We want a small robot that drives round our lab, finds empty drinks cans on the floor and on tables, picks them up and brings them back. In short, it's a mobile base with an arm and a gripper. It's for research on robot control, so students will open it, rewire it and mend it with hand tools and our small workshop. We need one this year. Try to keep materials and bought parts under about $7,000, and don't plan on anything that needs tooling.

It runs indoors on level floors. Body and wheels, leaving the arm aside, have to stay within a 600 mm circle, and two people must be able to lift it, so 55 kg at most. It should do at least 0.14 m/s, turn right round in under 15 s, keep turning the same way for as long as it likes, and back away from a can without a sideways jerk. A can is 66 mm across and 122 high, and we may miss its middle by 15 mm either way. The arm has to lift 0.91 kg. The fingertips should work from 25 to 900 mm above the floor, 600 to 850 mm from the robot's turning axis, with the fingers always upright, and get from bottom to top in under 8 s. An empty hand should feel a table at about 1 N. It mustn't tip over at full reach.

Our processor boards are 102 x 76 mm, with 4 mm holes 94 x 68 apart. Leave room for 24, though we'll start with eight. We want to see them and plug leads into them while it runs. Electronics and arm get 24 V, about 100 W for an hour. It should notice walls and legs all round, at two heights. Anyone on either side must be able to stop it, and then the arm mustn't fall or drop its can.

The designer's answer:

**What decides the size**

The far corners of the working area set the arm's length. The worst load is 0.91 kg held far out on a light robot, so torque and tipping come first.

**Design decisions**

1. **Three wheels that steer together.** Two driven wheels and a castor would be simpler, but a castor with 30 mm of trail swings through 60 mm when the robot reverses, and pushes the hand sideways. Here one motor drives all three wheels by chain and a second steers them, so reversing needs no steering. The central shaft turns with the wheels, so the arm always faces the way of travel. A slip ring passes the command and stop lines, so it can turn endlessly.

2. **Wheels that roll round their steering axis.** Each wheel stands 31.25 mm to one side of its axis and has a radius of 62.5 mm. A 20:40 bevel pair has the same ratio, so the wheel rolls as it steers instead of scrubbing. The drive motor's 50 rpm gives 25 rpm at the wheel, or 0.16 m/s. Its 2.7 N m gives 2.7 x 2 x 0.97² = 5.1 N m, or 81 N at the tyres. Steering runs at 10 rpm / 2 = 5 rpm.

3. **Ballast that is also structure.** The base is two 8 mm steel plates, 453 mm across, about 10 kg each before their holes. They carry the bearings and keep the weight low. Aluminium would need separate ballast; 12 mm steel would add about 10 kg and take the robot past 60 kg, over the mass limit. The tipping edge lies 187 / 2 = 93.5 mm from the centre. With the arm out and the wheels to one side, I estimate that 27 mm remains, without counting the wheel guard, whose 1.4 kg helps a little.

4. **A folding arm.** A vertical slide would need its column in front of the base to reach the floor. Two links fold over the base instead. From a shoulder 732 mm high and 116 mm ahead of the axis, the far low corner needs a span of 781 mm from the two links, once the elbow's side plates have bridged 146 mm between them. Two 432 mm links give 864; two of 380 would fall short.

5. **Parallelograms keep the fingers upright.** A wrist motor would add 0.21 kg at the arm's end and one more servo. Two guide bars weigh about 0.07 kg each and need no control. They also let the load act as if it hung at the end of each link.

6. **One motor type for shoulder, elbow and jaws.** It gives 0.56 N m at 90 rpm and has a spring-set brake. All masses here are estimates.
   - Elbow: hand and payload (2.0 kg) at 0.432 m, plus the forearm, need 9.5 N m. A 20:1 chain reduction gives 0.56 x 20 x 0.97² = 10.5 N m.
   - Shoulder: 3.2 kg at 0.432 m, plus the upper arm, needs 14.9 N m. 32:1 gives 16.9 N m. 20:1 would be too weak. 48:1 would need 9.5 s for the longest vertical stroke, which turns the shoulder 107 degrees.
   - The bridges of shoulder and elbow limit the current to 1.28 times its rating. At the resulting 21.6 N m the 10 x 20 x 1.5 mm upper bar sees about 61 MPa through its shaft hole.

7. **Jaws on two rods.** A pinion moves two opposed racks, so both jaws close equally. They open to 108 mm, 21 mm to spare on each side of a can. Each presses with 0.56 x 0.97 / (2 x 0.009) = 30 N, so 0.91 kg needs a friction coefficient of only 0.15. Sponge pads stay squeezed when the brake sets.

8. **A hand that rocks.** It hinges at its front edge, and a spring balances most of its weight about the hinge. I estimate a trip at 0.02 N m. The fingers are 32 mm behind the hinge, so that is about 0.6 N.

9. **A clear torso with its boards outside.** Eight clear acrylic posts carry three tiers of eight boards, jacks outward. Opaque panels would hide the boards. Acrylic cracks at tight screws, so every screw head on it has a large washer. Sixteen infrared sensors ring the floor plate and sixteen the deck, one every 22.5 degrees.

10. **Two batteries.** Sixteen 1.5 V, 5 Ah silver-zinc cells give the torso 24 V and 120 Wh at 2.1 kg. The base has two lead-acid gel batteries: they are cheap, and their 4.8 kg is welcome down there.

11. **Stopping and reach.** Stop buttons at opposite edges of the deck cut all five motors. Arm and jaw brakes set, and the base motors are shorted through resistors. A circuit separate from the processors keeps the middle of the fingers within about 940 mm of the turning axis, and the hand clear of the torso.

**How one robot gets made**

With one to build and no tooling, nearly everything is flat sheet, bar or tube.

- Base plates, arm side plates, deck and floor: laser-cut; small holes drilled, bearing seats reamed. The two bearing seats of each shoulder and elbow plate are cut from one face.
- Acrylic plates: annealed at 80 °C outside the workshop, once they're drilled and before any gluing, because laser-cut edges are stressed and crack easily.
- Bumper, drum and wheel guard: laser-cut strip, rolled. The guard's six brackets are laser-cut from 5 mm sheet and bent.
- Shafts, tubes, hubs, studs and pivots: turned; bearing journals ground.
- Foot housings, carriages, fingers and motor cage: milled from block.
- Arm bars: aluminium box tube, sawn, with all holes made in one jig so that paired bars match.
- Large arm discs and sprockets: routed from sheet.
- Sensor housings: printed in black resin, a separate bore for each emitter and detector.
- Bought: gearmotors, chains, small sprockets, bevel gears, bearings, linear bushes, slip ring, potentiometers, switches and batteries.

**Order of assembly**

1. Build the three feet, choosing a shim for each axle's float.
2. Fit bearing hubs, motors, batteries and feet to the lower plate. Set the centre sprocket on its seat and close both chains while the bay is open.
3. Lower the lid with its keyed centre shaft and base board. Add slip ring, bumper, wheel guard, top plate and drum.
4. Build the torso frame; fit cells, cover, sensors, deck and boards.
5. Build the shoulder gearbox with the upper arm, and screw it to its own plate. Add elbow and forearm, guide bars, wrist, hand and servo boards, and fix the arm to the deck with three thumb screws.
6. Lay the remaining cables; the leads and links of batteries and cells go on earlier, while their terminals are within reach. Grey leads follow the bars under ties, with a plug at each joint and at the hand.
7. Turn each foot on its tube until its wheel lines up with the arm, and clamp it. Set the limits on reach and folding.

For service, the front drum comes off for the base board, the arm lifts off by its thumb screws once its supply leads are unplugged, and the base chains are tensioned from below.

**Against the brief**

- 600 mm circle: met, 564 mm over the screw heads of the wheel guard. The wheels reach 524 mm at their worst angle, up to 33 mm past the bumper on each side, so without the guard they would touch first, and a tyre could run onto someone's toes. The guard is a ring 560 mm across and 60 high, hung from the lower plate by six brackets. It stands 560 / 2 - 2 - 262 = 16 mm clear of the tyres and 12 mm above the floor; what lies lower than that can still reach a tyre. So can fingers that come over the ring: its top is 72 mm up, the tyres' 125, and a steering tyre passes the brackets' legs at 277 - 5 - 262 = 10 mm. Hands must stay out of there while the robot runs. With students beside it that isn't enough, so this stays open: a skirt, or a higher ring with a cover from its top in to the bumper, must close the gap up to the lower plate, 188 mm above the floor.
- 55 kg: to be weighed. The budget is 45 kg, but the pieces add up to nearer 51.
- 0.14 m/s: met, 0.16. Full turn in 15 s: met, 12 s, without end.
- Reversing without a jerk: to be tested.
- 0.91 kg: not shown yet. On rated torque the elbow has 10.5 N m for an estimated 9.5, only about a tenth to spare, so hand and forearm must be weighed and the sum redone before release.
- Working area and upright fingers: met at all four corners. The shoulder needs 81 to 193 degrees and its stops allow 63.5 to 200.5; the forearm needs 180 to 279, of 161 to 283.
- Stroke in 8 s: met, 6.3 s at rated speed for the longest vertical one, plus starting and stopping.
- Can missed by 15 mm: met sideways, 21 mm. Fore and aft it's missed, as the pads are only 25 mm wide: the can's widest line may lie 15 - 25 / 2 = 2.5 mm beyond them, and they could squeeze it out. Pads and fingers must be more than 30 mm wide, and the grip then tested.
- Finding cans: not in the model yet. The hand's beam and tip switches notice only a can they have reached. A camera or scanner must be chosen, or the lab asked whether it has one.
- Touch at 1 N: to be tested. It works only with an empty hand; a full can holds the hinge down.
- Tipping: to be tested, on level floors only.
- Room for 24 boards, visible and within reach: met.
- 100 W for an hour: met on nominal capacity, 120 Wh. What the cells give at 100 / 24 = 4.2 A, and as they age, has to be measured.
- Sensing all round at two heights: fitted; range to be tested.
- Stop from either side, arm and can held: brakes fitted; grip to be tested. The torso may turn about 5 degrees more before it rests.
- Mending with hand tools: met for boards, leads, chains and arm, which screws, clips and plugs hold; a pressed bearing takes a vice or small press.
- $7,000: not costed; prices are needed before anything is ordered. One arm motor type, flat laser-cut plates, stock tube and gel batteries serve it; the silver-zinc cells work against it.

One more weak spot. With the shoulder drawn back, the elbow's stops alone would let it drive the hand into the torso, where students have their fingers, plugging in leads. So the separate circuit that limits the reach also keeps the bend between the two links within 150 degrees. With the shoulder right back, the wrist is then 116 + 146 - 432 x (cos 63.5° + cos 213.5°) = 429 mm ahead of the turning axis. The hand reaches 81 mm back from there and the torso 190 mm forward, which leaves 158 mm free. The working area needs a bend of 130 degrees at most and the folded arm about 140, so the limit costs neither. It has to be tried on the finished arm before students work beside it.

design.py (build123d, millimetres) builds the pieces and their assembly, and ends with product, the parts list, where each made piece names the folder of its shop programs. Its other words: bodies: what moves as one, the first standing still; joins: how the copies of a body hold; joints: a tree, each at 0 in the pose drawn; stops: copies that meet at the end of a range; loops: pins that close a linkage; couples: gears, screws, belts and cables; followers: pushed along until they touch; rolls: how it runs on the floor; springs: their two ends; cables: drawn only; order: each copy with the way it comes from, and how far; show: about six seconds of the product at work; along: threaded on before the wire is fixed; yearly: how many are made in a year; spec: the ratings, loads, sizes and flows of such a product; drives: what moves each axis; tools: tool points with their payload. Part 1 of 5:

FILE: design.py
"""A can-collecting robot: synchronous-drive base, acrylic torso, and an arm of two parallelograms with a parallel gripper."""

import math
from collections import defaultdict, namedtuple
from contextlib import contextmanager

from build123d import *


def polar(radius, degrees):
    return Vector(radius, 0).rotate(Axis.Z, degrees)


def heading(way):
    return math.degrees(math.atan2(way.Y, way.X))


def corners(x, y):
    return [Vector(sx * x, sy * y) for sx in (-1, 1) for sy in (-1, 1)]


# Threads (ISO 261), clearance holes and lead-ins
PITCH = {2: 0.4, 3: 0.5, 4: 0.7, 5: 0.8}
CLEAR = {2: 2.4, 3: 3.4, 4: 4.5, 5: 5.5}
SINK = 2.24  # head of an ISO 10642 screw over its thread
LEAD = 0.5
WASHER_T, M5_WASHER_T = 0.8, 1  # ISO 7089 M4 and M5
LARGE_WASHER_T, LARGE_WASHER_D = 1, {4: 12, 5: 15}  # ISO 7093, under every screw head that bears on acrylic

# Ball bearings: bore, outside, width, outside of the inner ring, flange
Bearing = namedtuple("Bearing", "bore outside width ring flange")
COLUMN_BEARING = Bearing(25, 37, 7, 28.8, 0)  # 6805
AXLE_BEARING = Bearing(10, 26, 8, 15.1, 0)  # 6000
SHAFT_BEARING = Bearing(8, 16, 5, 10.6, 0)  # 688
JOINT_BEARING = Bearing(8, 16, 5, 10.6, 18)  # F688ZZ
JACK_BEARING = Bearing(6, 13, 5, 8.2, 15)  # F686ZZ
BEARING_FLANGE_T, BEARING_GRIP, SHAFT_FLOAT = 1.1, 0.01, 0.2  # an outer ring's seat is M7; the far bearing of an arm shaft locates it
COLUMN_SEAT, AXLE_SEAT, SHAFT_SEAT = [bearing.outside - BEARING_GRIP for bearing in (COLUMN_BEARING, AXLE_BEARING, SHAFT_BEARING)]
COVER_SEAT = AXLE_BEARING.outside + BEARING_GRIP  # H7: the axle's second outer ring slides in the foot's cover
SHIM, AXLE_FLOAT = (18, 25, 0.5), 0.1  # DIN 988; shims of 0.1 to 1 are chosen at assembly to leave this float
CHEEK_SEATS = [bearing.outside - BEARING_GRIP for bearing in (JOINT_BEARING, JACK_BEARING)]

# Roller chains (ISO 606 04C and 03C): pitch, roller, inner width, width over all, plate height, tooth width
Chain = namedtuple("Chain", "pitch roller inner width high tooth")
BASE_CHAIN = Chain(6.35, 3.3, 3.1, 7.9, 6, 2.8)
ARM_CHAIN = Chain(4.7625, 2.48, 2.4, 6.1, 4.3, 2)

# Sprockets with a hub: chain, teeth, bore, hub, hub's end from the teeth, nose that meets a bearing, set screw, its length
Sprocket = namedtuple("Sprocket", "chain teeth bore hub length nose screw screw_l")
DRIVE_SPROCKET = Sprocket(BASE_CHAIN, 16, 8, 20, 10, 10.5, 4, 6)
STEER_SPROCKET = Sprocket(BASE_CHAIN, 32, 25, 42, 13, 28.5, 4, 6)  # its set screw bears on its key
IDLER_SPROCKET = Sprocket(BASE_CHAIN, 16, 8.05, 16, 13.4, 12, 0, 0)
MOTOR_PINION = Sprocket(ARM_CHAIN, 11, 6, 11, 6.5, 0, 3, 3)
JACK_WHEEL = Sprocket(ARM_CHAIN, 44, 8, 17, 9, 0, 4, 5)
JACK_PINION = Sprocket(ARM_CHAIN, 12, 8, 13, 10, 0, 0, 0)
JACK_PIN, JACK_PIN_WALL, JACK_PIN_L = 2, 0.4, 12  # ISO 8752

# Parallel keys (DIN 6885): width, length, depth of the seat, axis to the keyway's top
Key = namedtuple("Key", "wide long deep top")
AXLE_KEY, STEER_KEY, KEY_GRIP = Key(3, 10, 1.8, 6.4), Key(5, 10, 3, 14.8), 0.02  # the seats are P9

# Planetary gearmotors: diameter, gearbox, can, encoder or brake, shaft, axis to flat, length of flat, shaft length, boss, its height, bolt circle, thread, its depth
Motor = namedtuple("Motor", "d gear can tail shaft flat cut reach boss boss_h pcd thread deep")
BASE_MOTOR = Motor(42, 50, 67, 14, 8, 3, 16, 22, 25, 2.5, 35, 4, 8)
ARM_MOTOR = Motor(28, 33, 38, 16, 6, 2.5, 12, 16, 16, 2, 22, 3, 5)  # a spring sets its brake when the current fails
MOTOR_PLUG, MOTOR_SEAM = (15, 5, 5), 0.6
# The base runs at 0.16 m/s and slews at 30 degrees a second. Within the 940 mm that the reach guard allows (see the supply rails), with the rated load,
# the mass centre stays 27 mm inside the tipping edge: it takes 0.68 J to overturn it, and a dead stop gives 0.26 J. Stretched to 1100 mm it would still take 0.39 J.
BASE_TORQUE, DRIVE_RPM, STEER_RPM, ARM_TORQUE, ARM_RPM = 2.7, 50, 10, 0.56, 90
STAGE = 0.97  # what one chain or gear stage passes on
BASE_PEAK, ARM_PEAK, JAW_PEAK = 1.5, 1.28, 1  # the current that each bridge is limited to, over its motor's rated current

# Round fittings for a panel: thread, its length, depth behind the panel's face, head, its height
Fitting = namedtuple("Fitting", "bush thread deep head high")
FUSE_HOLDER, PILOT_LAMP = Fitting(12, 10, 30, 15, 9), Fitting(8, 8, 18, 10, 3)
CELL_CHARGER, START_SWITCH = Fitting(12, 10, 16, 15, 7), Fitting(12, 12, 23, 14, 1.5)
START_D, START_H, START_TRAVEL, TOGGLE_BUSH, SOCKET_BUSH, PANEL_PLAY = 9, 3, 1.5, 6, 8, 0.3
LINK_FUSE, LINK_FUSE_CAP, LINK_FUSE_LUG, LINK_FUSE_SCREW = (32, 14, 14), (22, 11, 10), (10, 2), Vector(0, 13)  # in-line blade fuse

# Base
BASE_D, BASE_H, BODY_D = 457, 305, 381
PLATE_T, TOP_PLATE_T, CHASSIS_Z, PILLAR_L, PILLAR_D = 8, 6, 188, 35, 20
CHASSIS_TOP = CHASSIS_Z + PLATE_T
LID_Z = CHASSIS_TOP + PILLAR_L
LID_TOP = LID_Z + PLATE_T
TOP_PLATE_Z = BASE_H - TOP_PLATE_T
SKIN_T, SEAM_GAP, SEAM_ANGLE, DRUM_H = 1.5, 0.5, 330, 58
BUMPER_H = LID_TOP - CHASSIS_Z
CHASSIS_D = BASE_D - 2 * SKIN_T - 0.6
SPLICE_T, SPLICE_ANGLE, SPLICE_H, SPLICE_HOLE_ANGLE, SPLICE_PITCH = 3, 9, 35, 2.25, 11
RIM_ANGLES, DRUM_ANGLES = range(0, 360, 60), (8, 172, 188, 352)
FRONT_DRUM, REAR_DRUM, DRUM_SWEEP = 180.1, 0.1, 179.8  # where each half begins; the front one comes off for the base board
RIM_PILLAR_R, DRUM_PILLAR_R = (BASE_D - PILLAR_D) / 2 - SKIN_T, (BODY_D - PILLAR_D) / 2 - SKIN_T
INNER_PILLARS = [Vector(side * 42, y) for side in (-1, 1) for y in (50, -60)]
PILLAR_THREAD = 10
DRUM_PANEL = {"switch": (293, 16, TOGGLE_BUSH), "charger": (303, 16, SOCKET_BUSH), "fuse": (313, 40, FUSE_HOLDER.bush), "lamp": (333, 40, PILOT_LAMP.bush)}  # angle, height, thread
FEET = [polar(187, angle) for angle in (270, 30, 150)]
WHEEL_GUARD_D, WHEEL_GUARD_T, WHEEL_GUARD_H, WHEEL_GUARD_Z = 560, 2, 60, 12  # as they steer, the wheels reach 262 from the centre
BRACKET_W, BRACKET_T, BRACKET_START, BRACKET_FOOT, BRACKET_SCREW_Y, BRACKET_WINDOW, BRACKET_HOLE_ANGLE = 40, 5, 200, 22, 13, 11, 2.5  # the window leaves a rim pillar's screw free
STEER_CHAIN_Z, DRIVE_CHAIN_Z = 209, 221
STEER_IDLER, DRIVE_IDLER = Vector(-56, -12.3), Vector(-10, 80)
STEER_MOTOR_X, DRIVE_MOTOR_X, STEER_LINKS, DRIVE_LINKS = 58, -15, 220, 190
MOTOR_PLATE, MOTOR_PLATE_T, MOTOR_SLOT_X, MOTOR_SLOT_W, MOTOR_WINDOW = (76, 50), 5, 30, 6, BASE_MOTOR.d + 1
MOTOR_SLACK, MOTOR_TAKE_UP = 3, 15  # a motor slides back to close its new chain, and on to take up three pitches (1.6%) or more of wear
RISER, RISER_T = (MOTOR_PLATE[0], 60), 10  # it lifts the drive motor until its shaft goes right through its sprocket
STUD_D, STUD_JOURNAL, STUD_PLAY, STUD_GROOVE, STUD_GROOVE_W, STUD_END = 14, 8, 0.2, 7.6, 0.9, 2  # groove to DIN 471
STUD_THREAD, ROLLER_STUD_THREAD = 9.5, 7
STUD_SHOULDER = STEER_CHAIN_Z - BASE_CHAIN.tooth / 2 - CHASSIS_TOP
STUD_CLIP = STUD_SHOULDER + BASE_CHAIN.tooth / 2 + IDLER_SPROCKET.length + STUD_PLAY
HUB_D, HUB_L, HUB_FLANGE, HUB_FLANGE_T, HUB_PCD, HUB_BORE = 46, 61, 72, 6, 60, 33
COLUMN_SHOULDER = 28.5
CENTRE_FLANGE, CENTRE_PCD, CENTRE_SPIGOT, CENTRE_BORE, CENTRE_GROOVE, CENTRE_GROOVE_W, CENTRE_CLIP_T = 64, 48, 30, 14, 23.9, 1.3, 1.2  # groove to DIN 471
SEAT_D, SEAT_HOLE, SEAT_BORE, SEAT_SPIGOT, SEAT_PILOT, SEAT_PLAY = 36, 20, 16, 4, 2, 0.1  # the centre sprocket waits on its seat, chain and all, for the lid's shaft
SEAT_TOP = STEER_CHAIN_Z - BASE_CHAIN.tooth / 2 - SEAT_PLAY
CENTRE_FOOT = SEAT_TOP + SEAT_PILOT + 0.3  # lower end of the centre shaft
CENTRE_GROOVES = (STEER_CHAIN_Z + STEER_SPROCKET.length + SEAT_PLAY, LID_Z - CENTRE_GROOVE_W)  # over the sprocket and under the bearing
RING_D, RING_L, RING_FLANGE, RING_FLANGE_T, RING_PCD, RING_NECK, RING_ROTOR_L = 22, 26, 44, 2.4, 35, 7.8, 9  # capsule slip ring
HOSE, HOSE_Z = (7.5, 14.5, 32), CHASSIS_Z + 1  # DIN 73379; it turns the slip ring and spares it side load
BATTERY, BATTERY_R, BATTERY_BAYS = (65, 151, 94), 125, ((330, -1), (210, 1))  # each bay's angle, and its end that lies ahead and takes the terminals
BATTERY_TERMINAL, BATTERY_TAB = Vector(22.5, 65), (4.8, 0.8, 6)  # NP7-12 pattern: two Faston 187 tabs at one short end
BATTERY_PAD, BATTERY_GAP = (60, 110, 20), 14  # the foam on top is squeezed 30%, and keeps the tabs clear of the chassis
BATTERY_FUSE = Vector(0, -112)
HANGER_D, HANGER_WALL, HANGER_L = 10, 2, BATTERY[2] + BATTERY_GAP
HANGERS = corners((BATTERY[0] + HANGER_D) / 2 + 0.5, 55)
TRAY_T, TRAY_W, TRAY_LIP, TRAY_PLAY = 2, 90, 22, 2  # the battery stands clear of the bends
SPACER_D, SPACER_THREAD = 8, 12
HARNESS_HOLE, HARNESS_D, LEAD_HOLE_D = Vector(45, 150), 22, 16
PCB_T = 1.6
BASE_BOARD, BASE_BOARD_AT, BASE_BOARD_HOLES = (130, 80), Vector(0, -112), corners(60, 35)
STANDOFF_L, STANDOFF_STUD = 12, 6

# Foot. The bevel ratio equals the wheel's offset over its radius, so the wheel rolls round the steering axis.
WHEEL_D, WHEEL_W, TYRE_T, WHEEL_RECESS, WHEEL_RECESS_D = 125, 20, 8, 6, 24
AXLE_Z = WHEEL_D / 2
BEVEL_MODULE, BEVEL_PINION, BEVEL_GEAR, BEVEL_FACE = 1, 20, 40, 6
WHEEL_OFFSET = AXLE_Z * BEVEL_PINION / BEVEL_GEAR
PINION_BACK, PINION_HUB, PINION_SCREW_AT, GEAR_FRONT, GEAR_BACK, GEAR_HUB = 30, 16, 25, 6.5, 20, 22  # from the cones' apex
FOOT_W, FOOT_TOP, FOOT_BACK, FOOT_FRONT, FOOT_CAVITY, FOOT_SEAT, FOOT_LIP = 60, 46, 22, 18, 44, 8, 20  # from the axle and the steering axis
FOOT_BORE_END = 14.5  # of the steering tube's bore, above the axle
COVER_PCD, COVER_T, COVER_THREAD, COVER_RELIEF = 52, 10, 8, 1
AXLE_COLLAR, WHEEL_BOSS, AXLE_THREAD = 13, 14, 11
AXLE_END = WHEEL_OFFSET + WHEEL_W / 2 - WHEEL_RECESS - 0.25
KEYS_AT = (-13.5, 26)
TUBE_Z, TUBE_BORE = AXLE_Z + PINION_BACK, 13
CLAMP_H, CLAMP_SLIT, CLAMP_SCREW_X = 10.5, 1.5, 19  # each foot is turned on its tube until its wheel runs in line with the arm, and clamped
CLAMP_SCREW = Vector(CLAMP_SCREW_X, FOOT_TOP - CLAMP_H / 2, FOOT_BACK)
TUBE_L = DRIVE_CHAIN_Z - DRIVE_SPROCKET.length - TUBE_Z
POWER_SHAFT_Z, POWER_SHAFT_L, POWER_FLAT, POWER_FLAT_L = AXLE_Z + 15, 145, 3, 6

# Torso
ACRYLIC_T, DECK_TOP = 10, 620
FLOOR_TOP, DECK_Z = BASE_H + ACRYLIC_T, DECK_TOP - ACRYLIC_T
POST_D, POST_R, POST_THREAD, FACES = 30, 148, 16, 8
POST_L = DECK_Z - FLOOR_TOP
FACE_ANGLE = 360 / FACES
POSTS = [polar(POST_R, (k + 0.5) * FACE_ANGLE) for k in range(FACES)]
CARD, CARD_HOLE, CARD_HOLE_X, CARD_HOLE_Y = (102, 76), 4, 47, 34
TIER_1, TIER_PITCH, TIERS = 374, 87, 3  # the lower sensors lift out of their sockets under the lowest tier
SUPPORT_ROWS = [TIER_1 + k * TIER_PITCH + side * CARD_HOLE_Y for k in range(TIERS) for side in (-1, 1)]
SUPPORT_D, SUPPORT_L, SUPPORT_STUD, SUPPORT_TIP, SUPPORT_SEAT, SUPPORT_SEAT_D = 7, 25, 6, 9, 7.5, 10
SUPPORT_OFFSET = POSTS[0].Y - CARD_HOLE_X
CARD_R = POSTS[0].X + SUPPORT_SEAT + SUPPORT_L
KNOBS = [Vector(35, 25), Vector(35, 5)]  # inhibit and suppress timers
FLOOR_SCREWS = corners(105, 30)
FLOOR_BORE, POST_HEAD_HOLE = 20, 17
SENSORS, SENSOR_R, SENSOR, SENSOR_PITCH, SENSOR_BORE = 16, 174, (34, 14, 12), 11, 6.4
HOOD_D, HOOD_H = 9.5, 3
SENSOR_BOARD, PEG_X, PEG_D, PEG_L = (34, 13), 10, 5, 6
PEG_SOCKET, PEG_HOLES = (4.6, 7.95, 7), (8, 5.4)  # one peg plugs into a rubber socket, the other aims the sensor
SENSOR_ANGLES = [(k + 0.5) * 360 / SENSORS for k in range(SENSORS)]
CELL, CELL_ROW_X, CELLS_IN_ROW, CELL_POST_X, CELL_POST_H = (53, 20, 74), 42, 8, 12, 10
CELL_PLATE, CELL_PLATE_T, CELL_RODS, CELL_FRAME_T = (164, 200), 12, corners(75, 70), 10  # the lid is thicker than the cells' posts are high
CELL_COVER_T, CELL_LEAD_HOLE, CELL_NUT_HOLE, CELL_FUSE = 3, 6, 8, Vector(0, -78)
POWER_BOARD, POWER_BOARD_HOLES = (154, 76), corners(72.5, 33)
PANEL, PANEL_R, PANEL_ANGLE, PANEL_WINDOW, PANEL_SCREW_X, PANEL_PITCH = (100, 30, 2), 112, 135, (80, 20), 45.5, 19  # on the deck, behind the gearbox
DECK_PANEL = {"charger": CELL_CHARGER.bush, "fuse": FUSE_HOLDER.bush, "switch": TOGGLE_BUSH, "start": START_SWITCH.bush}
STOPS, STOP_HEAD, STOP_H, STOP_BUSH, STOP_TRAVEL = [polar(176, 45), polar(176, 225)], 18, 27, 12, 3
DECK_HOLE, DECK_HOLE_D = Vector(66, 78), 18
DRIVER_BOARD, DRIVER_Y, DRIVER_Z, DRIVER_HOLES = (126, 150), 48, 520, [Vector(side * 58, z) for side in (-1, 1) for z in (-70, 0, 70)]
RAIL, RAIL_THREAD = 10, 12
RAIL_L = DECK_Z - DRIVER_Z + DRIVER_BOARD[1] / 2
COMPASS, COMPASS_AT, COMPASS_HOLE_X = (56, 40, 18), Vector(0, 122), 23

# Arm. Points in the arm's plane are (y, z); angles count from +y toward +z.
SHOULDER = Vector(-116, 732)
LINK_L, UPPER_ANGLE, FORE_ANGLE = 432, 71.5, 212
ELBOW_SPAN, ELBOW_EDGE = 146, 14
UPPER_OFFSET, FORE_OFFSET = Vector(-61, -68), Vector(66, -71)  # from a driven bar's pivots to its guide's
ELBOW_REAR = SHOULDER + polar(LINK_L, UPPER_ANGLE)
ELBOW = ELBOW_REAR - Vector(ELBOW_SPAN, 0)
WRIST = ELBOW + polar(LINK_L, FORE_ANGLE)
SHOULDER_RANGE, ELBOW_RANGE = (-8, 129), (-51, 71)
GUARD = {"upper": 53, "fore": 51, "bend": 73, "fold": 150}  # the upper arm stays so far above level, or the forearm so far below, or the two so far bent; and they never bend past the fold
STOP_BAR, STOP_STUD_D, STOP_STUD_GAP, STOP_STUD_THREAD, BUFFER = (98, 22, 4), 10, 0.5, 7, (9.8, 14, 12)
BAR_W, BAR_H, GUIDE_H, BAR_WALL, BAR_TAIL, BAR_NOSE, GUIDE_NOSE = 10, 20, 12, 1.5, 33, 9, 7
FILLER_T = BAR_W - 2 * BAR_WALL - 0.2
CROSS_AT, CROSS_W, CROSS_T, COLLAR_D, COLLAR_T, COLLAR_PLAY = LINK_L / 2, 16, 3, 9, 3, 0.2
BUSH_BORE, BUSH_D, BUSH_L, BUSH_FLANGE, BUSH_T = 7, 8, 3, 12, 0.5
PIVOT_D, PIVOT_PILOT, PIVOT_BOLT, PIVOT_PLAY, RUNNING_FIT, LINK_BORE = 10, 6, 4.2, 0.1, 0.04, 6
CHEEK_X, CHEEK_T, WRIST_X, WRIST_T = 23, 4, 18, 3  # inner faces and thicknesses of the side plates
SHOULDER_DISC, ELBOW_DISC, DISC_T, DISC_BOLT_R, STRIP_T, STRIP_W = 168, 100, 4, 26, 3, 16
SHOULDER_TEETH, ELBOW_TEETH, LIGHTENING_R, LIGHTENING_D = 96, 60, 46, 30
FAR_DISC_X = -BAR_W / 2 - WASHER_T - DISC_T
MAIN_CHAIN_X = BAR_W / 2 + STRIP_T + ARM_CHAIN.tooth / 2
NEAR_DISC_X = BAR_W / 2 + 2 * STRIP_T + ARM_CHAIN.tooth
FIRST_CHAIN_X = -17.5
JOINT_SEAT, JOINT_PRESS, JOINT_COLLAR, JOINT_COLLAR_L, POT_SHAFT, POT_FLAT = 10, 0.03, 14, 10, 6, 2.2
POT_D, POT_T, POT_ROTOR, POT_HOLES = 24, 7, 11, [Vector(17, side * 5) for side in (-1, 1)]
SHOULDER_POT_ANGLE, ELBOW_POT_ANGLE = -20, -22
JACK_FLAT, JACK_FLAT_L = 3.5, 6
SHOULDER_JACK_ANGLE, SHOULDER_MOTOR_ANGLE, ELBOW_JACK_ANGLE, ELBOW_MOTOR_ANGLE = -20, 48, 3, -42
SHOULDER_LINKS, ELBOW_LINKS, FIRST_LINKS = 116, 68, 52
SHOULDER_JACK, ELBOW_JACK, SHOULDER_ROLLER, ELBOW_ROLLER = 128, 65, 95, 53  # from the joint toward its jack shaft
ROLLER_D, ROLLER_BORE, ROLLER_W, ROLLER_TEETH, ROLLER_STUD_D, ROLLER_SLIDE = 12.5, 8.1, 7, 11, 10, (-2, 4)  # the main chain bends round it as round so many teeth
ROLLER_SHOULDER = CHEEK_X - MAIN_CHAIN_X - (ROLLER_W + STUD_PLAY) / 2
FLANGE_T, FLANGE_R, FLANGE_EAR, FLANGE_EAR_R, FLANGE_SLIDE, FLANGE_WINDOW = 3, 16, 22, 7.5, 4, 33  # the motor slides on its flange to tension the first chain
SHOULDER_PLUG, SHOULDER_CLIP, ELBOW_PLUG, ELBOW_CLIP = Vector(71, -77), Vector(31, -77), Vector(88, 4), Vector(130, 9)  # from each joint
CLIP_W, CLIP_T, CLIP_SCREW, CLIP_END = 10, 1.2, Vector(0, -10.5), 15.5
LEAD_NOTCH, LEAD_NOTCH_Y = (10, 9), -122
MOUNT_T, MOUNT_W, MOUNT_FRONT, MOUNT_REAR, MOUNT_CORNER = 5, 96, -187, 94, 20
MOUNT_TOP = DECK_TOP + MOUNT_T
THUMB_SCREWS = [Vector(-40, -158), Vector(40, -158), Vector(0, 82)]
GEARBOX_REAR, GEARBOX_TOP, GEARBOX_SLOPE_Y, GEARBOX_SLOPE_Z = 66, 766, -110, 676
BLOCK_L, BLOCK_H, BLOCKS_Y, BLOCK_SIDE_HOLE, BLOCK_FOOT_HOLE, BLOCK_THREAD = 26, 12, (-150, 20), 7, 10, 8
SPACERS = [Vector(-179, 640), Vector(58, 690), Vector(-20, 756)]
SERVO_BOARD, SERVO_Y, SERVO_ROWS = (184, 41), -36, (744, 701, 658)
SERVO_HOLES = [Vector(x, side * 16) for x in (-56, 86) for side in (-1, 1)]
CABLE_D, MOTOR_LEAD_D, TIE_W, TIE_T = 5, 2.5, 4.8, 1.2
UPPER_TIES, UPPER_GUIDE_TIES, FORE_GUIDE_TIES, FORE_TIE = (125, 330), (300,), (150, 320), 190
FORE_TIE_TAIL, GUIDE_TIE_TAIL, TIE_TAIL_LEAN, MOTOR_TIE, JAW_MOTOR_TIE, JAW_LEAD_ANGLE = -25, 45, 45, 61, 78, 60

# Wrist and hand, from the upper wrist pivot
WRIST_EDGE, WRIST_REAR_EDGE, WRIST_FOOT, WRIST_HEEL, WRIST_CORNER = 13, 15, -113.1, 39, 4
ROCK_PIN, ROCK_STOP, ROCK_PLAY = Vector(-7, -101), Vector(13, -101), 2
ROCK_PIN_D, ROCK_PIN_L, ROCK_PIN_THREAD, ROCK_PIN_HEAD = 4, 4, 5.5, (6, 3)  # M3 shoulder screws
SLIDE_TOP, SLIDE_T, SLIDE_FRONT, SLIDE_REAR = -114, 4, -13, 70
ROCK_RANGE = round(math.degrees((WRIST_FOOT - SLIDE_TOP) / (WRIST_HEEL - ROCK_PIN.X)), 1)  # the slide plate meets the heel before the wrist switch bottoms
CAGE_W, CAGE_L, CAGE_H, CAGE_ROOF, CAGE_GAP, CAGE_CORNER = 35.6, 32, 25, 4, 23, 3.5
CAGE_FLOOR, CAGE_BORE, CAGE_HOLES = 4, ARM_MOTOR.d + 0.4, corners(14.6, 10)  # the motor stands on the cage's floor, so that its brake clears the wrist's pivot
JAW_MOTOR_Y, JAW_MOTOR_Z = 3, SLIDE_TOP + CAGE_FLOOR
SWITCH, SWITCH_PITCH, SWITCH_Y, SWITCH_FREE, SWITCH_PLUNGER_X, SWITCH_BELOW = (19.8, 10.2, 6.4), 9.5, 31, 8.9, -2.5, 2.9
STRIKER_H, STRIKER_L = 1, 8  # the screw that sets where the wrist switch trips
SPRING_BAR, SPRING_BAR_D = Vector(42, -69), 8
# The spring carries 0.2 of the hand's 0.21 N m about the hinge, so that with the switch's own force the wrist trips at about 0.02 N m.
SPRING_WIRE, SPRING_D, SPRING_COILS, SPRING_FREE, SPRING_L = 0.5, 6, 13, 17, 31.5  # both lengths lie inside the hooks
ANCHOR_L, ANCHOR_EYE, ANCHOR_HOLE = 15, (4.8, 1, 4), 2  # the lower one is screwed in or out to set the spring
HOOK_SEAT = (ANCHOR_EYE[2] - ANCHOR_HOLE) / 2  # from an anchor's tip to where the hook bears
UPPER_ANCHOR_TIP = SPRING_BAR.Y - SPRING_BAR_D / 2 - ANCHOR_EYE[2] - 0.5
SPRING_FOOT = UPPER_ANCHOR_TIP + HOOK_SEAT - SPRING_L
JAW_OPEN, JAW_GAP = 108, 96
FINGER, FINGER_Y, FINGER_WALL, FINGER_HEAD, FINGER_CORNER, FINGER_SCREW_Y = (10, 25, 76), 25, 3, 13, 3.5, 4
PAD_T, PAD_L, BEAM_Y, BEAM_Z, BEAM_D, TIP_D, TIP_T, TIP_Y = 12, 66, 7, 25, 3.2, 9.5, 1.5, 6
CARRIAGE_L, CARRIAGE_H, CARRIAGE_TOP, CARRIAGE_FRONT, CARRIAGE_REAR, CARRIAGE_PAD = 33, 20, -127, -14, 62, 1
CARRIAGE_X = PAD_T + FINGER[0] / 2  # its middle, from the gripping face
CARRIAGE_WAIST, CARRIAGE_NOTCHES, CARRIAGE_CORNER = 11, ((21, 36), (52, 80)), 5.5
FENCE_T, FENCE_H, FENCE_GAP = 2, 5, 11  # two lugs behind each rack set its mesh and take its thrust
ROD_D, ROD_SEAT, RODS_Y, ROD_Z, LINEAR_D, LINEAR_L = 6, 5.97, (3, 44), -138, 12, 29
LINEAR_SEAT, LEVER_SEAT = LINEAR_D + 0.03, 4.1  # bonded, pressed
END_X, END_T, END_FOOT, END_LEG = JAW_OPEN / 2 + CARRIAGE_X + CARRIAGE_L / 2, 6, -146, 15
JAW_MODULE, JAW_TEETH, JAW_BACKLASH, JAW_FACE, COUPLING_D, COUPLING_TOP, COUPLING_SCREW = 1, 18, 0.1, 6, 13, -112.5, -116.5
CAGE_PILOT, COUPLING_HOLE = (ARM_MOTOR.boss + 0.2, ARM_MOTOR.boss_h + 0.3), COUPLING_D + 1
JAW_PITCH_R = JAW_MODULE * JAW_TEETH / 2
RACK_W, RACK_FROM, RACK_TO, RACK_GAPS, RACK_HOLES = 7, -82, 16, range(3, 26), (0, 11)  # along the slide from the carriage's middle
RACK_SCREW_SUNK, FINGER_SCREW_SUNK = 6.5, 3.5
RACK_Y = JAW_PITCH_R - JAW_MODULE + RACK_W / 2
GAP_POT, GAP_POT_Y, GAP_POT_HOLES, GAP_LEVER = (88, 9, 7), 57, 80, (4, 1.2, 19)
GAP_POT_X = CARRIAGE_X + JAW_OPEN / 4
HAND_PLUG, TIP_LEAD_D, TIP_STEM = (19.8, 9, 7), 2, 5

# Where the sockets stand on each board, and how high they are
SOCKET_H, SMALL_SOCKET_H, POWER_SOCKET_H, JACK_H = 7, 6, 11, 8  # JST XH; JST PH; JST VH, XT30 and Micro-Fit; 2.5 mm jack
BASE_SOCKETS = {"battery": Vector(20, -31), "panel": Vector(42, -31), "steering": Vector(38, 32), "drive": Vector(-38, 32), "slip ring": Vector(0, 32)}
POWER_SOCKETS = {"cells": Vector(-24, 29), "panel": Vector(-44, 29), "start": Vector(-60, 30), "stop 1": Vector(56, 30), "stop 2": Vector(-56, -30), "compass": Vector(8, 30), "infrared": Vector(30, 30), "slip ring": Vector(0, -30),
                 "processors": Vector(26, -30), "shoulder": Vector(62, 15), "elbow": Vector(62, 0), "jaws": Vector(62, -15), "arm link": Vector(44, -30), "base link": Vector(-20, -30), "sensor link": Vector(-37, -30)}
SERVO_FRONT, SERVO_REAR = Vector(-73, 0), Vector(78, 0)
CARD_SUPPLY, CARD_PORT = [Vector(side * 33, -32.5) for side in (-1, 1)], Vector(17, -33.5)
LINKED_CARDS = {"arm link": 0, "sensor link": 5, "base link": 6}  # the one processor that each device answers to
CARD_INPUTS = [Vector(x, 28 - 10.4 * row) for row in range(6) for x in (-39, -30)]
CARD_OUTPUTS = [Vector(x, -7 - 8.5 * row) for row in range(3) for x in (29, 38)]
SENSOR_SOCKET, SENSOR_SOCKET_H = Vector(SENSOR_PITCH / 2, 0), 4.3  # on the back
DRIVER_SOCKETS, DRIVER_BUS = [[Vector(side * 43, 63.75 - 8.5 * k) for k in range(SENSORS)] for side in (-1, 1)], Vector(0, -68)

X, Y, Z = Vector(1, 0, 0), Vector(0, 1, 0), Vector(0, 0, 1)
UP, DOWN = (Align.CENTER, Align.CENTER, Align.MIN), (Align.CENTER, Align.CENTER, Align.MAX)
FLIP = Rot(180, 0, 0)


# Chains: a wheel is (centre, teeth, 1 inside the loop or -1 outside it)

def pitch_radius(chain, teeth):
    return chain.pitch / 2 / math.sin(math.pi / teeth)


def chain_runs(chain, wheels):
    """For each wheel: where the chain meets it, the pitches that lie on it, and the pitches of the run that follows."""
    radii = [hand * pitch_radius(chain, teeth) for _, teeth, hand in wheels]
    ways, lengths = [], []
    for k, (centre, _, _) in enumerate(wheels):
        span, rise = wheels[(k + 1) % len(wheels)][0] - centre, radii[(k + 1) % len(wheels)] - radii[k]
        ways.append(heading(span) - math.degrees(math.asin(rise / span.length)))
        lengths.append(math.sqrt(span.length ** 2 - rise ** 2) / chain.pitch)
    return [(ways[k - 1] - 90 * hand, hand * (ways[k] - ways[k - 1]) % 360 * teeth / 360, lengths[k]) for k, (_, teeth, hand) in enumerate(wheels)]


def taut(chain, links, wheels_at, slack, tight):
    """The setting between slack and tight at which a chain of so many links lies taut."""
    for _ in range(40):
        middle = (slack + tight) / 2
        if sum(wrap + run for _, wrap, run in chain_runs(chain, wheels_at(middle))) < links:
            slack = middle
        else:
            tight = middle
    return middle


def chain_pins(chain, wheels, turn=0):
    """The pins of a chain whose first wheel is turned so far, and how far each wheel is turned."""
    runs, pins, turns = chain_runs(chain, wheels), [], []
    along = (turn - runs[0][0]) * wheels[0][1] / 360 % 1
    for (centre, teeth, hand), (entry, wrap, run) in zip(wheels, runs):
        radius, leave = pitch_radius(chain, teeth), entry + hand * wrap * 360 / teeth
        turns.append(entry + hand * along * 360 / teeth)
        while along < wrap + run:
            on_wheel = polar(radius, entry + hand * min(along, wrap) * 360 / teeth)
            pins.append(centre + on_wheel + polar(max(along - wrap, 0) * chain.pitch, leave + 90 * hand))
            along += 1
        along -= wrap + run
    return pins, [turn, *turns[1:]]


def steer_wheels(motor_y):
    big, small = STEER_SPROCKET.teeth, DRIVE_SPROCKET.teeth
    return [(Vector(), big, 1), (STEER_IDLER, small, -1), (FEET[2], big, 1), (FEET[0], big, 1), (FEET[1], big, 1), (Vector(STEER_MOTOR_X, motor_y), small, -1)]


def drive_wheels(motor_y):
    teeth = DRIVE_SPROCKET.teeth
    return [(FEET[0], teeth, 1), (FEET[1], teeth, 1), (DRIVE_IDLER, teeth, -1), (Vector(DRIVE_MOTOR_X, motor_y), teeth, 1), (FEET[2], teeth, 1)]


def stage(links, teeth, pinion_teeth, angle):
    """Both wheels of one chain stage of the arm, the large one at the origin."""
    wheels_at = lambda far: [(Vector(), teeth, 1), (polar(far, angle), pinion_teeth, 1)]
    return wheels_at(taut(ARM_CHAIN, links, wheels_at, pitch_radius(ARM_CHAIN, teeth), 200))


STEER_WHEELS = steer_wheels(taut(BASE_CHAIN, STEER_LINKS, steer_wheels, 10, -30))
DRIVE_WHEELS = drive_wheels(taut(BASE_CHAIN, DRIVE_LINKS, drive_wheels, 125, 170))
STEER_MOTOR, DRIVE_MOTOR = STEER_WHEELS[5][0], DRIVE_WHEELS[3][0]
MOTOR_SLOTS = [motor + tighter * (MOTOR_TAKE_UP - MOTOR_SLACK) / 2 for motor, tighter in ((STEER_MOTOR, -Y), (DRIVE_MOTOR, Y))]
Reduction = namedtuple("Reduction", "main first turn jack motor roller stop ratio")


def reduction(links, teeth, turn, limits, jack, roller_along, motor_angle):
    """The two chain stages of an arm joint, the roller that tensions its main chain, and the stud that ends its range; all from the joint's axis, but the first stage from the jack shaft."""
    wheels_at = lambda drop: [(Vector(), teeth, 1), (Vector(roller_along, -drop).rotate(Axis.Z, heading(jack)), ROLLER_TEETH, -1), (jack, JACK_PINION.teeth, 1)]
    main = wheels_at(taut(ARM_CHAIN, links, wheels_at, 0.6 * pitch_radius(ARM_CHAIN, teeth), 17))
    first = stage(FIRST_LINKS, JACK_WHEEL.teeth, MOTOR_PINION.teeth, motor_angle)
    stop = polar((STOP_BAR[1] + BUFFER[1]) / 2 / math.cos(math.radians(limits[1] - limits[0]) / 2), turn + sum(limits) / 2 + 90)
    return Reduction(main, first, turn, jack, jack + first[1][0], main[1][0], stop, teeth / JACK_PINION.teeth * JACK_WHEEL.teeth / MOTOR_PINION.teeth)


SHOULDER_DRIVE = reduction(SHOULDER_LINKS, SHOULDER_TEETH, UPPER_ANGLE, SHOULDER_RANGE, polar(SHOULDER_JACK, SHOULDER_JACK_ANGLE), SHOULDER_ROLLER, SHOULDER_MOTOR_ANGLE)
ELBOW_DRIVE = reduction(ELBOW_LINKS, ELBOW_TEETH, FORE_ANGLE, ELBOW_RANGE, polar(ELBOW_JACK, ELBOW_JACK_ANGLE), ELBOW_ROLLER, ELBOW_MOTOR_ANGLE)


# Features that many pieces share

def turned(outline, mode=Mode.ADD):
    """Revolves a half section of (radius, z) about z. A third number chamfers that corner."""
    points = []
    for before, (r, z, *broken), after in zip(outline[-1:] + outline, outline, outline[1:] + outline[:1]):
        corner = Vector(r, z)
        points += [corner + (Vector(*other[:2]) - corner).normalized() * broken[0] for other in (before, after)] if broken else [corner]
    with BuildSketch(Plane.XZ) as section:
        Polygon(*points, align=None)
    revolve(section.sketch, Axis.Z, mode=mode)


def tapped(thread, depth):
    """A blind thread down from each location, its core drilled three pitches deeper."""
    Cylinder(thread / 2, depth, align=DOWN, mode=Mode.SUBTRACT)
    Cylinder((thread - PITCH[thread]) / 2, depth + 3 * PITCH[thread], align=DOWN, mode=Mode.SUBTRACT)


def countersunk(thread):
    CounterSinkHole(CLEAR[thread] / 2, SINK * thread / 2, counter_sink_angle=90)


def seat(diameter):
    """A reamed hole with a lead-in."""
    CounterSinkHole(diameter / 2, diameter / 2 + LEAD, counter_sink_angle=90)


def at_height(z, points):
    return [Vector(point.X, point.Y, z) for point in points]


def radial(radius, z, degrees=0):
    """A place on a round face, its z pointing outward."""
    return Rot(0, 0, degrees) * Pos(radius, 0, z) * Rot(0, 90, 0)


def keyseats(key, diameter, heights):
    """Closed seats toward +x."""
    with BuildSketch(*[Plane(radial(diameter / 2 - key.deep, z)) for z in heights]) as seats:
        SlotOverall(key.long, key.wide - KEY_GRIP)
    extrude(seats.sketch, amount=key.wide, mode=Mode.SUBTRACT)


def keyway(key):
    Box(key.top, key.wide, WHEEL_D, align=(Align.MIN, Align.CENTER, Align.CENTER), mode=Mode.SUBTRACT)


def pattern(pcd, count=4, start=45, centre=Vector()):
    return [centre + polar(pcd / 2, start + 360 * k / count) for k in range(count)]


def rounded_outline(circles):
    """The outline round circles of (centre, radius), given counter-clockwise."""
    normals = []
    for (centre, radius), (following, next_radius) in zip(circles, circles[1:] + circles[:1]):
        span = following - centre
        normals.append(heading(span) - math.degrees(math.acos((radius - next_radius) / span.length)))
    with BuildSketch() as outline:
        with BuildLine():
            for k, (centre, radius) in enumerate(circles):
                following, next_radius = circles[(k + 1) % len(circles)]
                CenterArc(centre, radius, normals[k - 1], (normals[k] - normals[k - 1]) % 360)
                Line(centre + polar(radius, normals[k]), following + polar(next_radius, normals[k]))
        make_face()
    return outline.sketch


def toothed_outline(chain, teeth):
    """A sprocket's outline, with a gap on +x."""
    radius, step = pitch_radius(chain, teeth), 360 / teeth
    roller_seat, tips = 0.52 * chain.roller, chain.pitch * (0.5 + 1 / math.tan(math.pi / teeth)) / 2
    root = Vector(radius, 0)
    flank = root + polar(roller_seat, 120 + step / 4)
    tip = polar(tips, 0.42 * step)
    gap = [Vector(tip.X, -tip.Y), Vector(flank.X, -flank.Y), root - Vector(roller_seat, 0), flank, tip, polar(tips, 0.58 * step)]
    with BuildSketch() as outline:
        with BuildLine() as tooth:
            Line(*gap[:2])
            ThreePointArc(*gap[1:4])
            Polyline(*gap[3:])
        make_face([edge.rotate(Axis.Z, k * step) for k in range(teeth) for edge in tooth.edges()])
    return outline.sketch


def tooth_half_angle(module, teeth, radius, backlash):
    """Half the angle, in radians, that an involute tooth of 20 degrees spans at a radius."""
    involute = lambda angle: math.tan(angle) - angle
    pressure = math.radians(20)
    base = module * teeth / 2 * math.cos(pressure)
    return (math.pi / 2 - backlash / module) / teeth + involute(pressure) - involute(math.acos(min(base / radius, 1)))


# Bought parts

def hexagon_socket(across, top, depth):
    with BuildSketch(Plane.XY.offset(top)) as socket:
        RegularPolygon(across / 2, 6, major_radius=False)
    extrude(socket.sketch, amount=-depth, mode=Mode.SUBTRACT)


def make_cap_screw(d, length):
    head, key = {2: (3.8, 1.5), 3: (5.5, 2.5), 4: (7, 3), 5: (8.5, 4)}[d]
    with BuildPart() as screw:
        turned([(0, -length), (d / 2, -length, 0.12 * d), (d / 2, 0), (head / 2, 0), (head / 2, d, 0.1 * d), (0, d)])
        hexagon_socket(key, d, 0.55 * d)
    return screw.part


def make_button_screw(d, length):
    head, high, key = {3: (5.7, 1.65, 2), 4: (7.6, 2.2, 2.5), 5: (9.5, 2.75, 3)}[d]
    with BuildPart() as screw:
        with BuildSketch(Plane.XZ):
            with BuildLine():
                Polyline((0.4 * d, high), (0, high), (0, -length), (0.38 * d, -length), (d / 2, 0.12 * d - length), (d / 2, 0), (head / 2, 0), (head / 2, 0.15 * high))
                RadiusArc((head / 2, 0.15 * high), (0.4 * d, high), -1.1 * d)
            make_face()
        revolve(axis=Axis.Z)
        hexagon_socket(key, high, 0.6 * high)
    return screw.part


def make_sunk_screw(d, length):
    with BuildPart() as screw:
        turned([(0, -length), (d / 2, -length, 0.1 * d), (d / 2, (1 - SINK) * d / 2), (SINK * d / 2, 0), (0, 0)])
        hexagon_socket(d / 2 + 0.5, 0, 0.44 * d)
    return screw.part


def make_set_screw(d, length):
    with BuildPart() as screw:
        turned([(0, -length), (d / 2, -length, 0.12 * d), (d / 2, 0), (0, 0)])
        hexagon_socket(d / 2, 0, 0.45 * d)
    return screw.part


def make_shoulder_screw():
    head, top = ROCK_PIN_HEAD[0] / 2, ROCK_PIN_L + ROCK_PIN_HEAD[1]
    with BuildPart() as screw:
        turned([(0, -ROCK_PIN_THREAD), (1.5, -ROCK_PIN_THREAD, 0.3), (1.5, 0), (ROCK_PIN_D / 2, 0), (ROCK_PIN_D / 2, ROCK_PIN_L), (head, ROCK_PIN_L), (head, top, 0.3), (0, top)])
        hexagon_socket(2, top, 1.8)
    return screw.part


def make_thumb_screw():
    with BuildPart() as screw:
        turned([(0, -16), (2.5, -16, 0.5), (2.5, 0), (5, 0), (5, 7.5), (10, 7.5, 0.5), (10, 11.5, 0.5), (0, 11.5)])
        with Locations((0, 0, 9.5)), PolarLocations(10, 24):
            Box(0.8, 0.8, 4, rotation=(0, 0, 45), mode=Mode.SUBTRACT)  # knurl
    return screw.part


def make_nut(d, across, high, collar=0):
    with BuildPart() as nut:
        with BuildSketch():
            RegularPolygon(across / 2, 6, major_radius=False)
        extrude(amount=high)
        if collar:
            turned([(0, high), (0.47 * across, high), (0.47 * across, high + collar, LEAD), (0, high + collar)])
        Hole(d / 2)
    return nut.part


def make_sleeve(bore, outside, length):
    with BuildPart() as sleeve:
        Cylinder(outside / 2, length, align=UP)
        Hole(bore / 2)
    return sleeve.part


def make_pin(d, length):
    with BuildPart() as pin:
        turned([(0, 0), (d / 2, 0, LEAD), (d / 2, length, LEAD), (0, length)])
    return pin.part


def make_circlip(groove, thick, wide, lug, gap):
    with BuildPart() as ring:
        with BuildSketch():
            with Locations((0, 0.2 * wide)):
                Circle(groove / 2 + 0.8 * wide)
            Rectangle(gap + 2 * lug, groove / 2 + lug, align=(Align.CENTER, Align.MAX))
            Circle(groove / 2 + lug, mode=Mode.INTERSECT)
            Circle(groove / 2, mode=Mode.SUBTRACT)
            Rectangle(gap, groove, align=(Align.CENTER, Align.MAX), mode=Mode.SUBTRACT)
            with Locations(*[polar(groove / 2 + lug / 2, 270 + side * math.degrees((gap + lug) / (groove + lug))) for side in (-1, 1)]):
                Circle(lug / 5, mode=Mode.SUBTRACT)  # for the pliers
        extrude(amount=thick)
    return ring.part


def make_key(key):
    with BuildPart() as feather:
        with BuildSketch():
            SlotOverall(key.long, key.wide)
        extrude(amount=key.wide)
    return feather.part


def make_standoff(length):
    with BuildPart() as standoff:
        with BuildSketch():
            RegularPolygon(2.75, 6, major_radius=False)
        extrude(amount=length)
        Cylinder(1.5, STANDOFF_STUD, align=DOWN)
        with Locations((0, 0, length)):
            Cylinder(1.5, STANDOFF_STUD, align=DOWN, mode=Mode.SUBTRACT)
    return standoff.part


def make_inner_ring(bearing):
    with BuildPart() as ring:
        turned([(bearing.bore / 2, 0, 0.3), (bearing.ring / 2, 0), (bearing.ring / 2, bearing.width), (bearing.bore / 2, bearing.width, 0.3)])
    return ring.part


def make_outer_ring(bearing):
    inside, outside, under = bearing.ring / 2 + 0.05, bearing.outside / 2, bearing.width - BEARING_FLANGE_T
    top = [(outside, under), (bearing.flange / 2, under), (bearing.flange / 2, bearing.width)] if bearing.flange else [(outside, bearing.width, 0.3)]
    shield = (inside + outside) / 2
    with BuildPart() as ring:
        turned([(inside, 0.3), (shield, 0.3), (shield, 0), (outside, 0, 0.3), *top, (shield, bearing.width), (shield, bearing.width - 0.3), (inside, bearing.width - 0.3)])
    return ring.part


def make_bush():
    with BuildPart() as bush:
        turned([(BUSH_BORE / 2, BUSH_T - BUSH_L), (BUSH_D / 2, BUSH_T - BUSH_L, 0.3), (BUSH_D / 2, 0), (BUSH_FLANGE / 2, 0), (BUSH_FLANGE / 2, BUSH_T), (BUSH_BORE / 2, BUSH_T, 0.3)])
    return bush.part


def screw_height(sprocket):
    return (sprocket.chain.tooth / 2 + sprocket.length) / 2


def make_sprocket(sprocket):
    with BuildPart() as wheel:
        extrude(toothed_outline(sprocket.chain, sprocket.teeth), amount=sprocket.chain.tooth / 2, both=True)
        Cylinder(sprocket.hub / 2, sprocket.length - bool(sprocket.nose), align=UP)
        if sprocket.nose:
            Cylinder(sprocket.nose / 2, sprocket.length, align=UP)
        Hole(sprocket.bore / 2)
        if sprocket.screw:
            with Locations(radial(0, screw_height(sprocket))):
                Cylinder(sprocket.screw / 2, sprocket.hub, align=UP, mode=Mode.SUBTRACT)
    return wheel.part


def make_steering_sprocket():
    sprocket = make_sprocket(STEER_SPROCKET)
    with BuildPart() as keyed:
        add(sprocket)
        keyway(STEER_KEY)
    return keyed.part


def make_jack_pinion():
    sprocket = make_sprocket(JACK_PINION)
    with BuildPart() as pinion:
        add(sprocket)
        with Locations(radial(0, screw_height(JACK_PINION), 90)):
            Hole(JACK_PIN / 2)
    return pinion.part


def make_spring_pin():
    outside, inside = JACK_PIN / 2, JACK_PIN / 2 - JACK_PIN_WALL
    with BuildPart() as pin:
        turned([(inside, 0), (outside, 0, JACK_PIN_WALL / 2), (outside, -JACK_PIN_L, JACK_PIN_WALL / 2), (inside, -JACK_PIN_L)])
        Box(0.3, JACK_PIN, JACK_PIN_L, align=(Align.CENTER, Align.MAX, Align.MAX), mode=Mode.SUBTRACT)
    return pin.part


def make_chain(chain, wheels, turn=0):
    pins, _ = chain_pins(chain, wheels, turn)
    with BuildPart() as loop:
        with BuildSketch(Plane.XY.offset(chain.inner / 2), Plane.XY.offset(-chain.width / 2)):
            for side, mode in ((1, Mode.ADD), (-1, Mode.SUBTRACT)):
                with BuildLine() as edge:
                    ends = []
                    for (centre, teeth, hand), (entry, wrap, _) in zip(wheels, chain_runs(chain, wheels)):
                        arc = CenterArc(centre, pitch_radius(chain, teeth) + side * hand * chain.high / 2, entry, hand * wrap * 360 / teeth)
                        ends.append([centre + polar(arc.radius, entry + share * hand * wrap * 360 / teeth) for share in (0, 1)])
                    for before, after in zip(ends, ends[1:] + ends[:1]):
                        Line(before[1], after[0])
                make_face(edge.edges(), mode=mode)
        extrude(amount=(chain.width - chain.inner) / 2, dir=Z)
        with Locations(*pins):
            Cylinder(chain.roller / 2, chain.inner)
    return loop.part


def bevel_teeth(teeth, mate, bore, front, hub, nose, back, turn):
    """A straight bevel gear with the apex of its cones at the origin, and a gap at the angle turn."""
    cone, reach = math.atan2(teeth, mate), BEVEL_MODULE * math.hypot(teeth, mate) / 2
    spur_teeth, toe = teeth / math.cos(cone), 1 - BEVEL_FACE / reach
    on_cone = lambda share, high: (share * (reach * math.sin(cone) + high * math.cos(cone)), share * (reach * math.cos(cone) - high * math.sin(cone)))
    heel = on_cone(1, -2 * BEVEL_MODULE)
    turned([(bore / 2, front, 0.3), (on_cone(toe, -2 * BEVEL_MODULE)[0], front), on_cone(toe, -1.5 * BEVEL_MODULE), on_cone(toe, BEVEL_MODULE), on_cone(1, BEVEL_MODULE), heel,
            (hub / 2, heel[1]), (hub / 2, back - 1), (nose / 2, back - 1), (nose / 2, back), (bore / 2, back)])
    flank = []
    for high in (-1.25, -0.5, 0.3, 1.2):
        radius = BEVEL_MODULE * (spur_teeth / 2 + high)
        flank.append((BEVEL_MODULE * high, radius * (math.pi / spur_teeth - tooth_half_angle(BEVEL_MODULE, spur_teeth, radius, 0.15))))
    gap = flank + [(high, -half) for high, half in reversed(flank)]
    cutter = Solid.make_loft([Wire.make_polygon([(on_cone(share, high)[0], share * half, on_cone(share, high)[1]) for high, half in gap]) for share in (0.95 * toe, 1.05)], ruled=True)
    with PolarLocations(0, teeth, turn):
        add(cutter, mode=Mode.SUBTRACT)


def make_bevel_pinion():
    with BuildPart() as pinion:
        bevel_teeth(BEVEL_PINION, BEVEL_GEAR, SHAFT_BEARING.bore, POWER_SHAFT_Z - AXLE_Z + 0.2, PINION_HUB, DRIVE_SPROCKET.nose, PINION_BACK, 0)
        with Locations(radial(0, PINION_SCREW_AT)):
            Cylinder(2, PINION_HUB, align=UP, mode=Mode.SUBTRACT)
    return pinion.part


def make_bevel_gear():
    with BuildPart() as gear:
        bevel_teeth(BEVEL_GEAR, BEVEL_PINION, AXLE_BEARING.bore, GEAR_FRONT, GEAR_HUB, WHEEL_BOSS, GEAR_BACK, 180 / BEVEL_GEAR)
        keyway(AXLE_KEY)
    return gear.part


def make_gearmotor(motor):
    end, can = -motor.gear - motor.can, motor.d / 2 - 0.15
    back = end - motor.tail
    seam = lambda z: [(can, z - MOTOR_SEAM), (can - MOTOR_SEAM, z - MOTOR_SEAM), (can - MOTOR_SEAM, z)]
    with BuildPart() as case:
        turned([(0, back), (can, back, 1.5), *seam(end), (can, end), *seam(-motor.gear), (motor.d / 2, -motor.gear), (motor.d / 2, 0, 0.4), (motor.boss / 2, 0), (motor.boss / 2, motor.boss_h), (0, motor.boss_h)])
        with Locations(*pattern(motor.pcd)):
            Cylinder(motor.thread / 2, motor.deep, align=DOWN, mode=Mode.SUBTRACT)
        Cylinder(motor.shaft / 2 + 0.05, 2 * motor.deep, mode=Mode.SUBTRACT)
        with Locations((0, 0, back)):
            Box(*MOTOR_PLUG, align=DOWN)
    return case.part


def shaft_flat(radius, z, length, turn=0):
    """A flat toward +x, its middle at z."""
    with Locations(Rot(0, 0, turn) * Pos(radius, 0, z)):
        Box(5, 30, length, align=(Align.MIN, Align.CENTER, Align.CENTER), mode=Mode.SUBTRACT)


def make_motor_shaft(motor):
    with BuildPart() as shaft:
        turned([(0, -motor.deep), (motor.shaft / 2, -motor.deep), (motor.shaft / 2, motor.reach, 0.4), (0, motor.reach)])
        shaft_flat(motor.flat, motor.reach - motor.cut / 2, motor.cut)
    return shaft.part


def make_slip_ring():
    with BuildPart() as case:
        turned([(0, -RING_L), (RING_D / 2, -RING_L, 1), (RING_D / 2, -RING_FLANGE_T), (RING_FLANGE / 2, -RING_FLANGE_T), (RING_FLANGE / 2, 0), (RING_NECK / 2 + 0.05, 0), (RING_NECK / 2 + 0.05, -RING_ROTOR_L), (0, -RING_ROTOR_L)])
        with Locations(*pattern(RING_PCD, 3, 90)):
            Hole(CLEAR[3] / 2)
    return case.part

def make_slip_ring_rotor():
    with BuildPart() as rotor:
        turned([(0, -RING_ROTOR_L), (RING_NECK / 2, -RING_ROTOR_L), (RING_NECK / 2, RING_ROTOR_L, LEAD), (0, RING_ROTOR_L)])
    return rotor.part


def make_battery():
    with BuildPart() as battery:
        Box(*BATTERY, align=DOWN)
        fillet(battery.edges().filter_by(Axis.Z), 3)
        with Locations((0, BATTERY_TERMINAL.Y)), GridLocations(2 * BATTERY_TERMINAL.X, 1, 2, 1):
            Box(*BATTERY_TAB, align=UP)
    return battery.part


def make_cell():
    with BuildPart() as cell:
        Box(*CELL, align=UP)
        fillet(cell.edges().filter_by(Axis.Z), 2)
        with Locations((0, 0, CELL[2])):
            Cylinder(3.5, CELL_POST_H / 2, align=UP)  # vent
            with GridLocations(2 * CELL_POST_X, 1, 2, 1):
                Cylinder(2.5, CELL_POST_H, align=UP)
    return cell.part


def make_grommet(hole):
    bore, lip, barb = hole / 2 - 3, hole / 2 + 2, hole / 2 + 0.7
    with BuildPart() as grommet:
        turned([(bore, -2, LEAD), (hole / 2 - 0.5, -2), (barb, -0.5), (barb, 0), (hole / 2, 0), (hole / 2, PLATE_T), (lip, PLATE_T), (lip, PLATE_T + 2, 1), (bore, PLATE_T + 2, LEAD)])
    return grommet.part


def make_toggle_switch():
    with BuildPart() as switch:
        with Locations((0, 0, -3)):
            Box(13, 8, 10, align=DOWN)
        with Locations((0, 0, -13)), GridLocations(4.6, 1, 3, 1):
            Box(0.8, 0.8, 5.1, align=DOWN)
        turned([(0, -3), (TOGGLE_BUSH / 2, -3), (TOGGLE_BUSH / 2, 5), (1.3, 5), (1.6, 14.7, 0.8), (0, 14.7)])
    return switch.part


def make_charging_socket():
    with BuildPart() as socket:
        turned([(0, -13), (3.25, -13), (3.25, -8), (SOCKET_BUSH / 2, -8), (SOCKET_BUSH / 2, 0), (5, 0), (5, 2, LEAD), (2.85, 2), (2.85, -7), (1, -7), (1, 0), (0, 0)])
    return socket.part


def panel_fitting(fitting):
    bush, head = fitting.bush / 2, fitting.head / 2
    turned([(0, -fitting.deep), (bush - 1, -fitting.deep), (bush - 1, -fitting.thread), (bush, -fitting.thread), (bush, 0), (head, 0), (head, fitting.high, LEAD), (0, fitting.high)])


def make_fuse_holder():
    with BuildPart() as holder:
        panel_fitting(FUSE_HOLDER)
        with Locations((0, 0, FUSE_HOLDER.high)):
            Box(9, 1.2, 3, mode=Mode.SUBTRACT)  # the slot that opens its cap
    return holder.part


def make_pilot_lamp():
    with BuildPart() as lamp:
        panel_fitting(PILOT_LAMP)
        with Locations((0, 0, PILOT_LAMP.high - 1)):
            Sphere(3)  # lens
    return lamp.part


def make_cell_charger():
    with BuildPart() as socket:
        panel_fitting(CELL_CHARGER)
        with Locations((0, 0, CELL_CHARGER.high)):
            Hole(4.5, CELL_CHARGER.high)
        with GridLocations(4, 1, 2, 1):
            Cylinder(0.75, CELL_CHARGER.high - 2, align=UP)  # contacts
        with Locations((0, 4.2)):
            Box(1.5, 1.5, CELL_CHARGER.high - 1, align=UP)  # key
    return socket.part


def make_start_switch():
    with BuildPart() as switch:
        panel_fitting(START_SWITCH)
        with Locations((0, 0, START_SWITCH.high)):
            Hole(START_D / 2 + 0.05, START_H + START_TRAVEL)
    return switch.part


def make_start_button():
    with BuildPart() as button:
        turned([(0, START_SWITCH.high - START_H), (START_D / 2, START_SWITCH.high - START_H), (START_D / 2, START_SWITCH.high, 0.3), (0, START_SWITCH.high)])
    return button.part


def make_link_fuse():
    with BuildPart() as holder:
        Box(*LINK_FUSE, align=UP)
        with Locations((0, 0, LINK_FUSE[2])):
            Box(*LINK_FUSE_CAP, align=UP)
        with BuildSketch():
            with Locations(LINK_FUSE_SCREW / 2):
                SlotCenterToCenter(LINK_FUSE_SCREW.Y, LINK_FUSE_LUG[0], rotation=90)
        extrude(amount=LINK_FUSE_LUG[1])
        with Locations(LINK_FUSE_SCREW):
            Hole(CLEAR[3] / 2)
    return holder.part


def make_stop_switch():
    with BuildPart() as switch:
        turned([(0, -28), (5, -28), (5, -15), (STOP_BUSH / 2, -15), (STOP_BUSH / 2, 0), (7, 0), (7, 3, LEAD), (4.5, 3), (4.5, 14), (3.05, 14), (3.05, 4), (0, 4)])
    return switch.part


def make_stop_knob():
    with BuildPart() as knob:
        turned([(0, 4 + STOP_TRAVEL), (3, 4 + STOP_TRAVEL), (3, 14 + STOP_TRAVEL), (4.5, 14 + STOP_TRAVEL), (4.5, STOP_H - 7), (STOP_HEAD / 2, STOP_H - 4), (STOP_HEAD / 2, STOP_H, 1.5), (0, STOP_H)])
    return knob.part


def make_board_support():
    neck, barb = SUPPORT_L + PCB_T + 0.1, CARD_HOLE / 2 + 0.4
    with BuildPart() as support:
        turned([(0, -SUPPORT_STUD), (1.5, -SUPPORT_STUD), (1.5, 0), (SUPPORT_D / 2, 0), (SUPPORT_D / 2 - 0.5, SUPPORT_L), (CARD_HOLE / 2 - 0.1, SUPPORT_L), (CARD_HOLE / 2 - 0.1, neck), (barb, neck), (1, neck + SUPPORT_TIP), (0, neck + SUPPORT_TIP)])
        with Locations((0, 0, SUPPORT_L - 5)):
            Box(1.2, SUPPORT_D, SUPPORT_L, align=UP, mode=Mode.SUBTRACT)  # the slit that lets the barb spring
    return support.part


def make_timer_knob():
    with BuildPart() as knob:
        turned([(0, 0), (5, 0), (5, 5), (1.6, 5), (1.6, 6), (6.5, 6), (6.5, 18, 1), (0, 18)])
    return knob.part


def make_compass():
    with BuildPart() as compass:
        Box(*COMPASS[:2], 2, align=UP)
        Cylinder(17, COMPASS[2], align=UP)  # the flux gate's gimbal
        with GridLocations(2 * COMPASS_HOLE_X, 1, 2, 1):
            Hole(CLEAR[3] / 2)
    return compass.part


def make_joint_pot():
    with BuildPart() as pot:
        Cylinder(POT_D / 2, POT_T, align=UP)
        extrude(rounded_outline([(Vector(), POT_D / 2), *[(hole, 3.5) for hole in POT_HOLES]]), amount=2)
        Hole(POT_ROTOR / 2 + 0.05)
        with Locations((0, 0, POT_T / 2)):
            Cylinder(POT_ROTOR / 2 + 3.05, 2, mode=Mode.SUBTRACT)  # room for the wiper
        with Locations(*POT_HOLES):
            Hole(CLEAR[3] / 2)
    return pot.part


def make_joint_pot_rotor():
    with BuildPart() as rotor:
        with Locations((0, 0, POT_T / 2)):
            Cylinder(POT_ROTOR / 2, POT_T - 1)
            Cylinder(POT_ROTOR / 2 + 3, 1.9)
        with BuildSketch():
            Circle(POT_SHAFT / 2 - 0.01)
            split(bisect_by=Plane.YZ.offset(POT_FLAT), keep=Keep.BOTTOM)
        extrude(amount=POT_T, mode=Mode.SUBTRACT)
    return rotor.part


def make_gap_pot():
    with BuildPart() as pot:
        Box(*GAP_POT, align=UP)
        Box(JAW_OPEN / 2 + 10, GAP_LEVER[1] + 0.2, 1, align=UP, mode=Mode.SUBTRACT)
        with Locations((0, 0, 1)):
            Box(JAW_OPEN / 2 + 16, GAP_POT[1] - 1.8, 4.1, align=UP, mode=Mode.SUBTRACT)
        with GridLocations(GAP_POT_HOLES, 1, 2, 1):
            Cylinder(1.5, 5, align=UP, mode=Mode.SUBTRACT)
    return pot.part
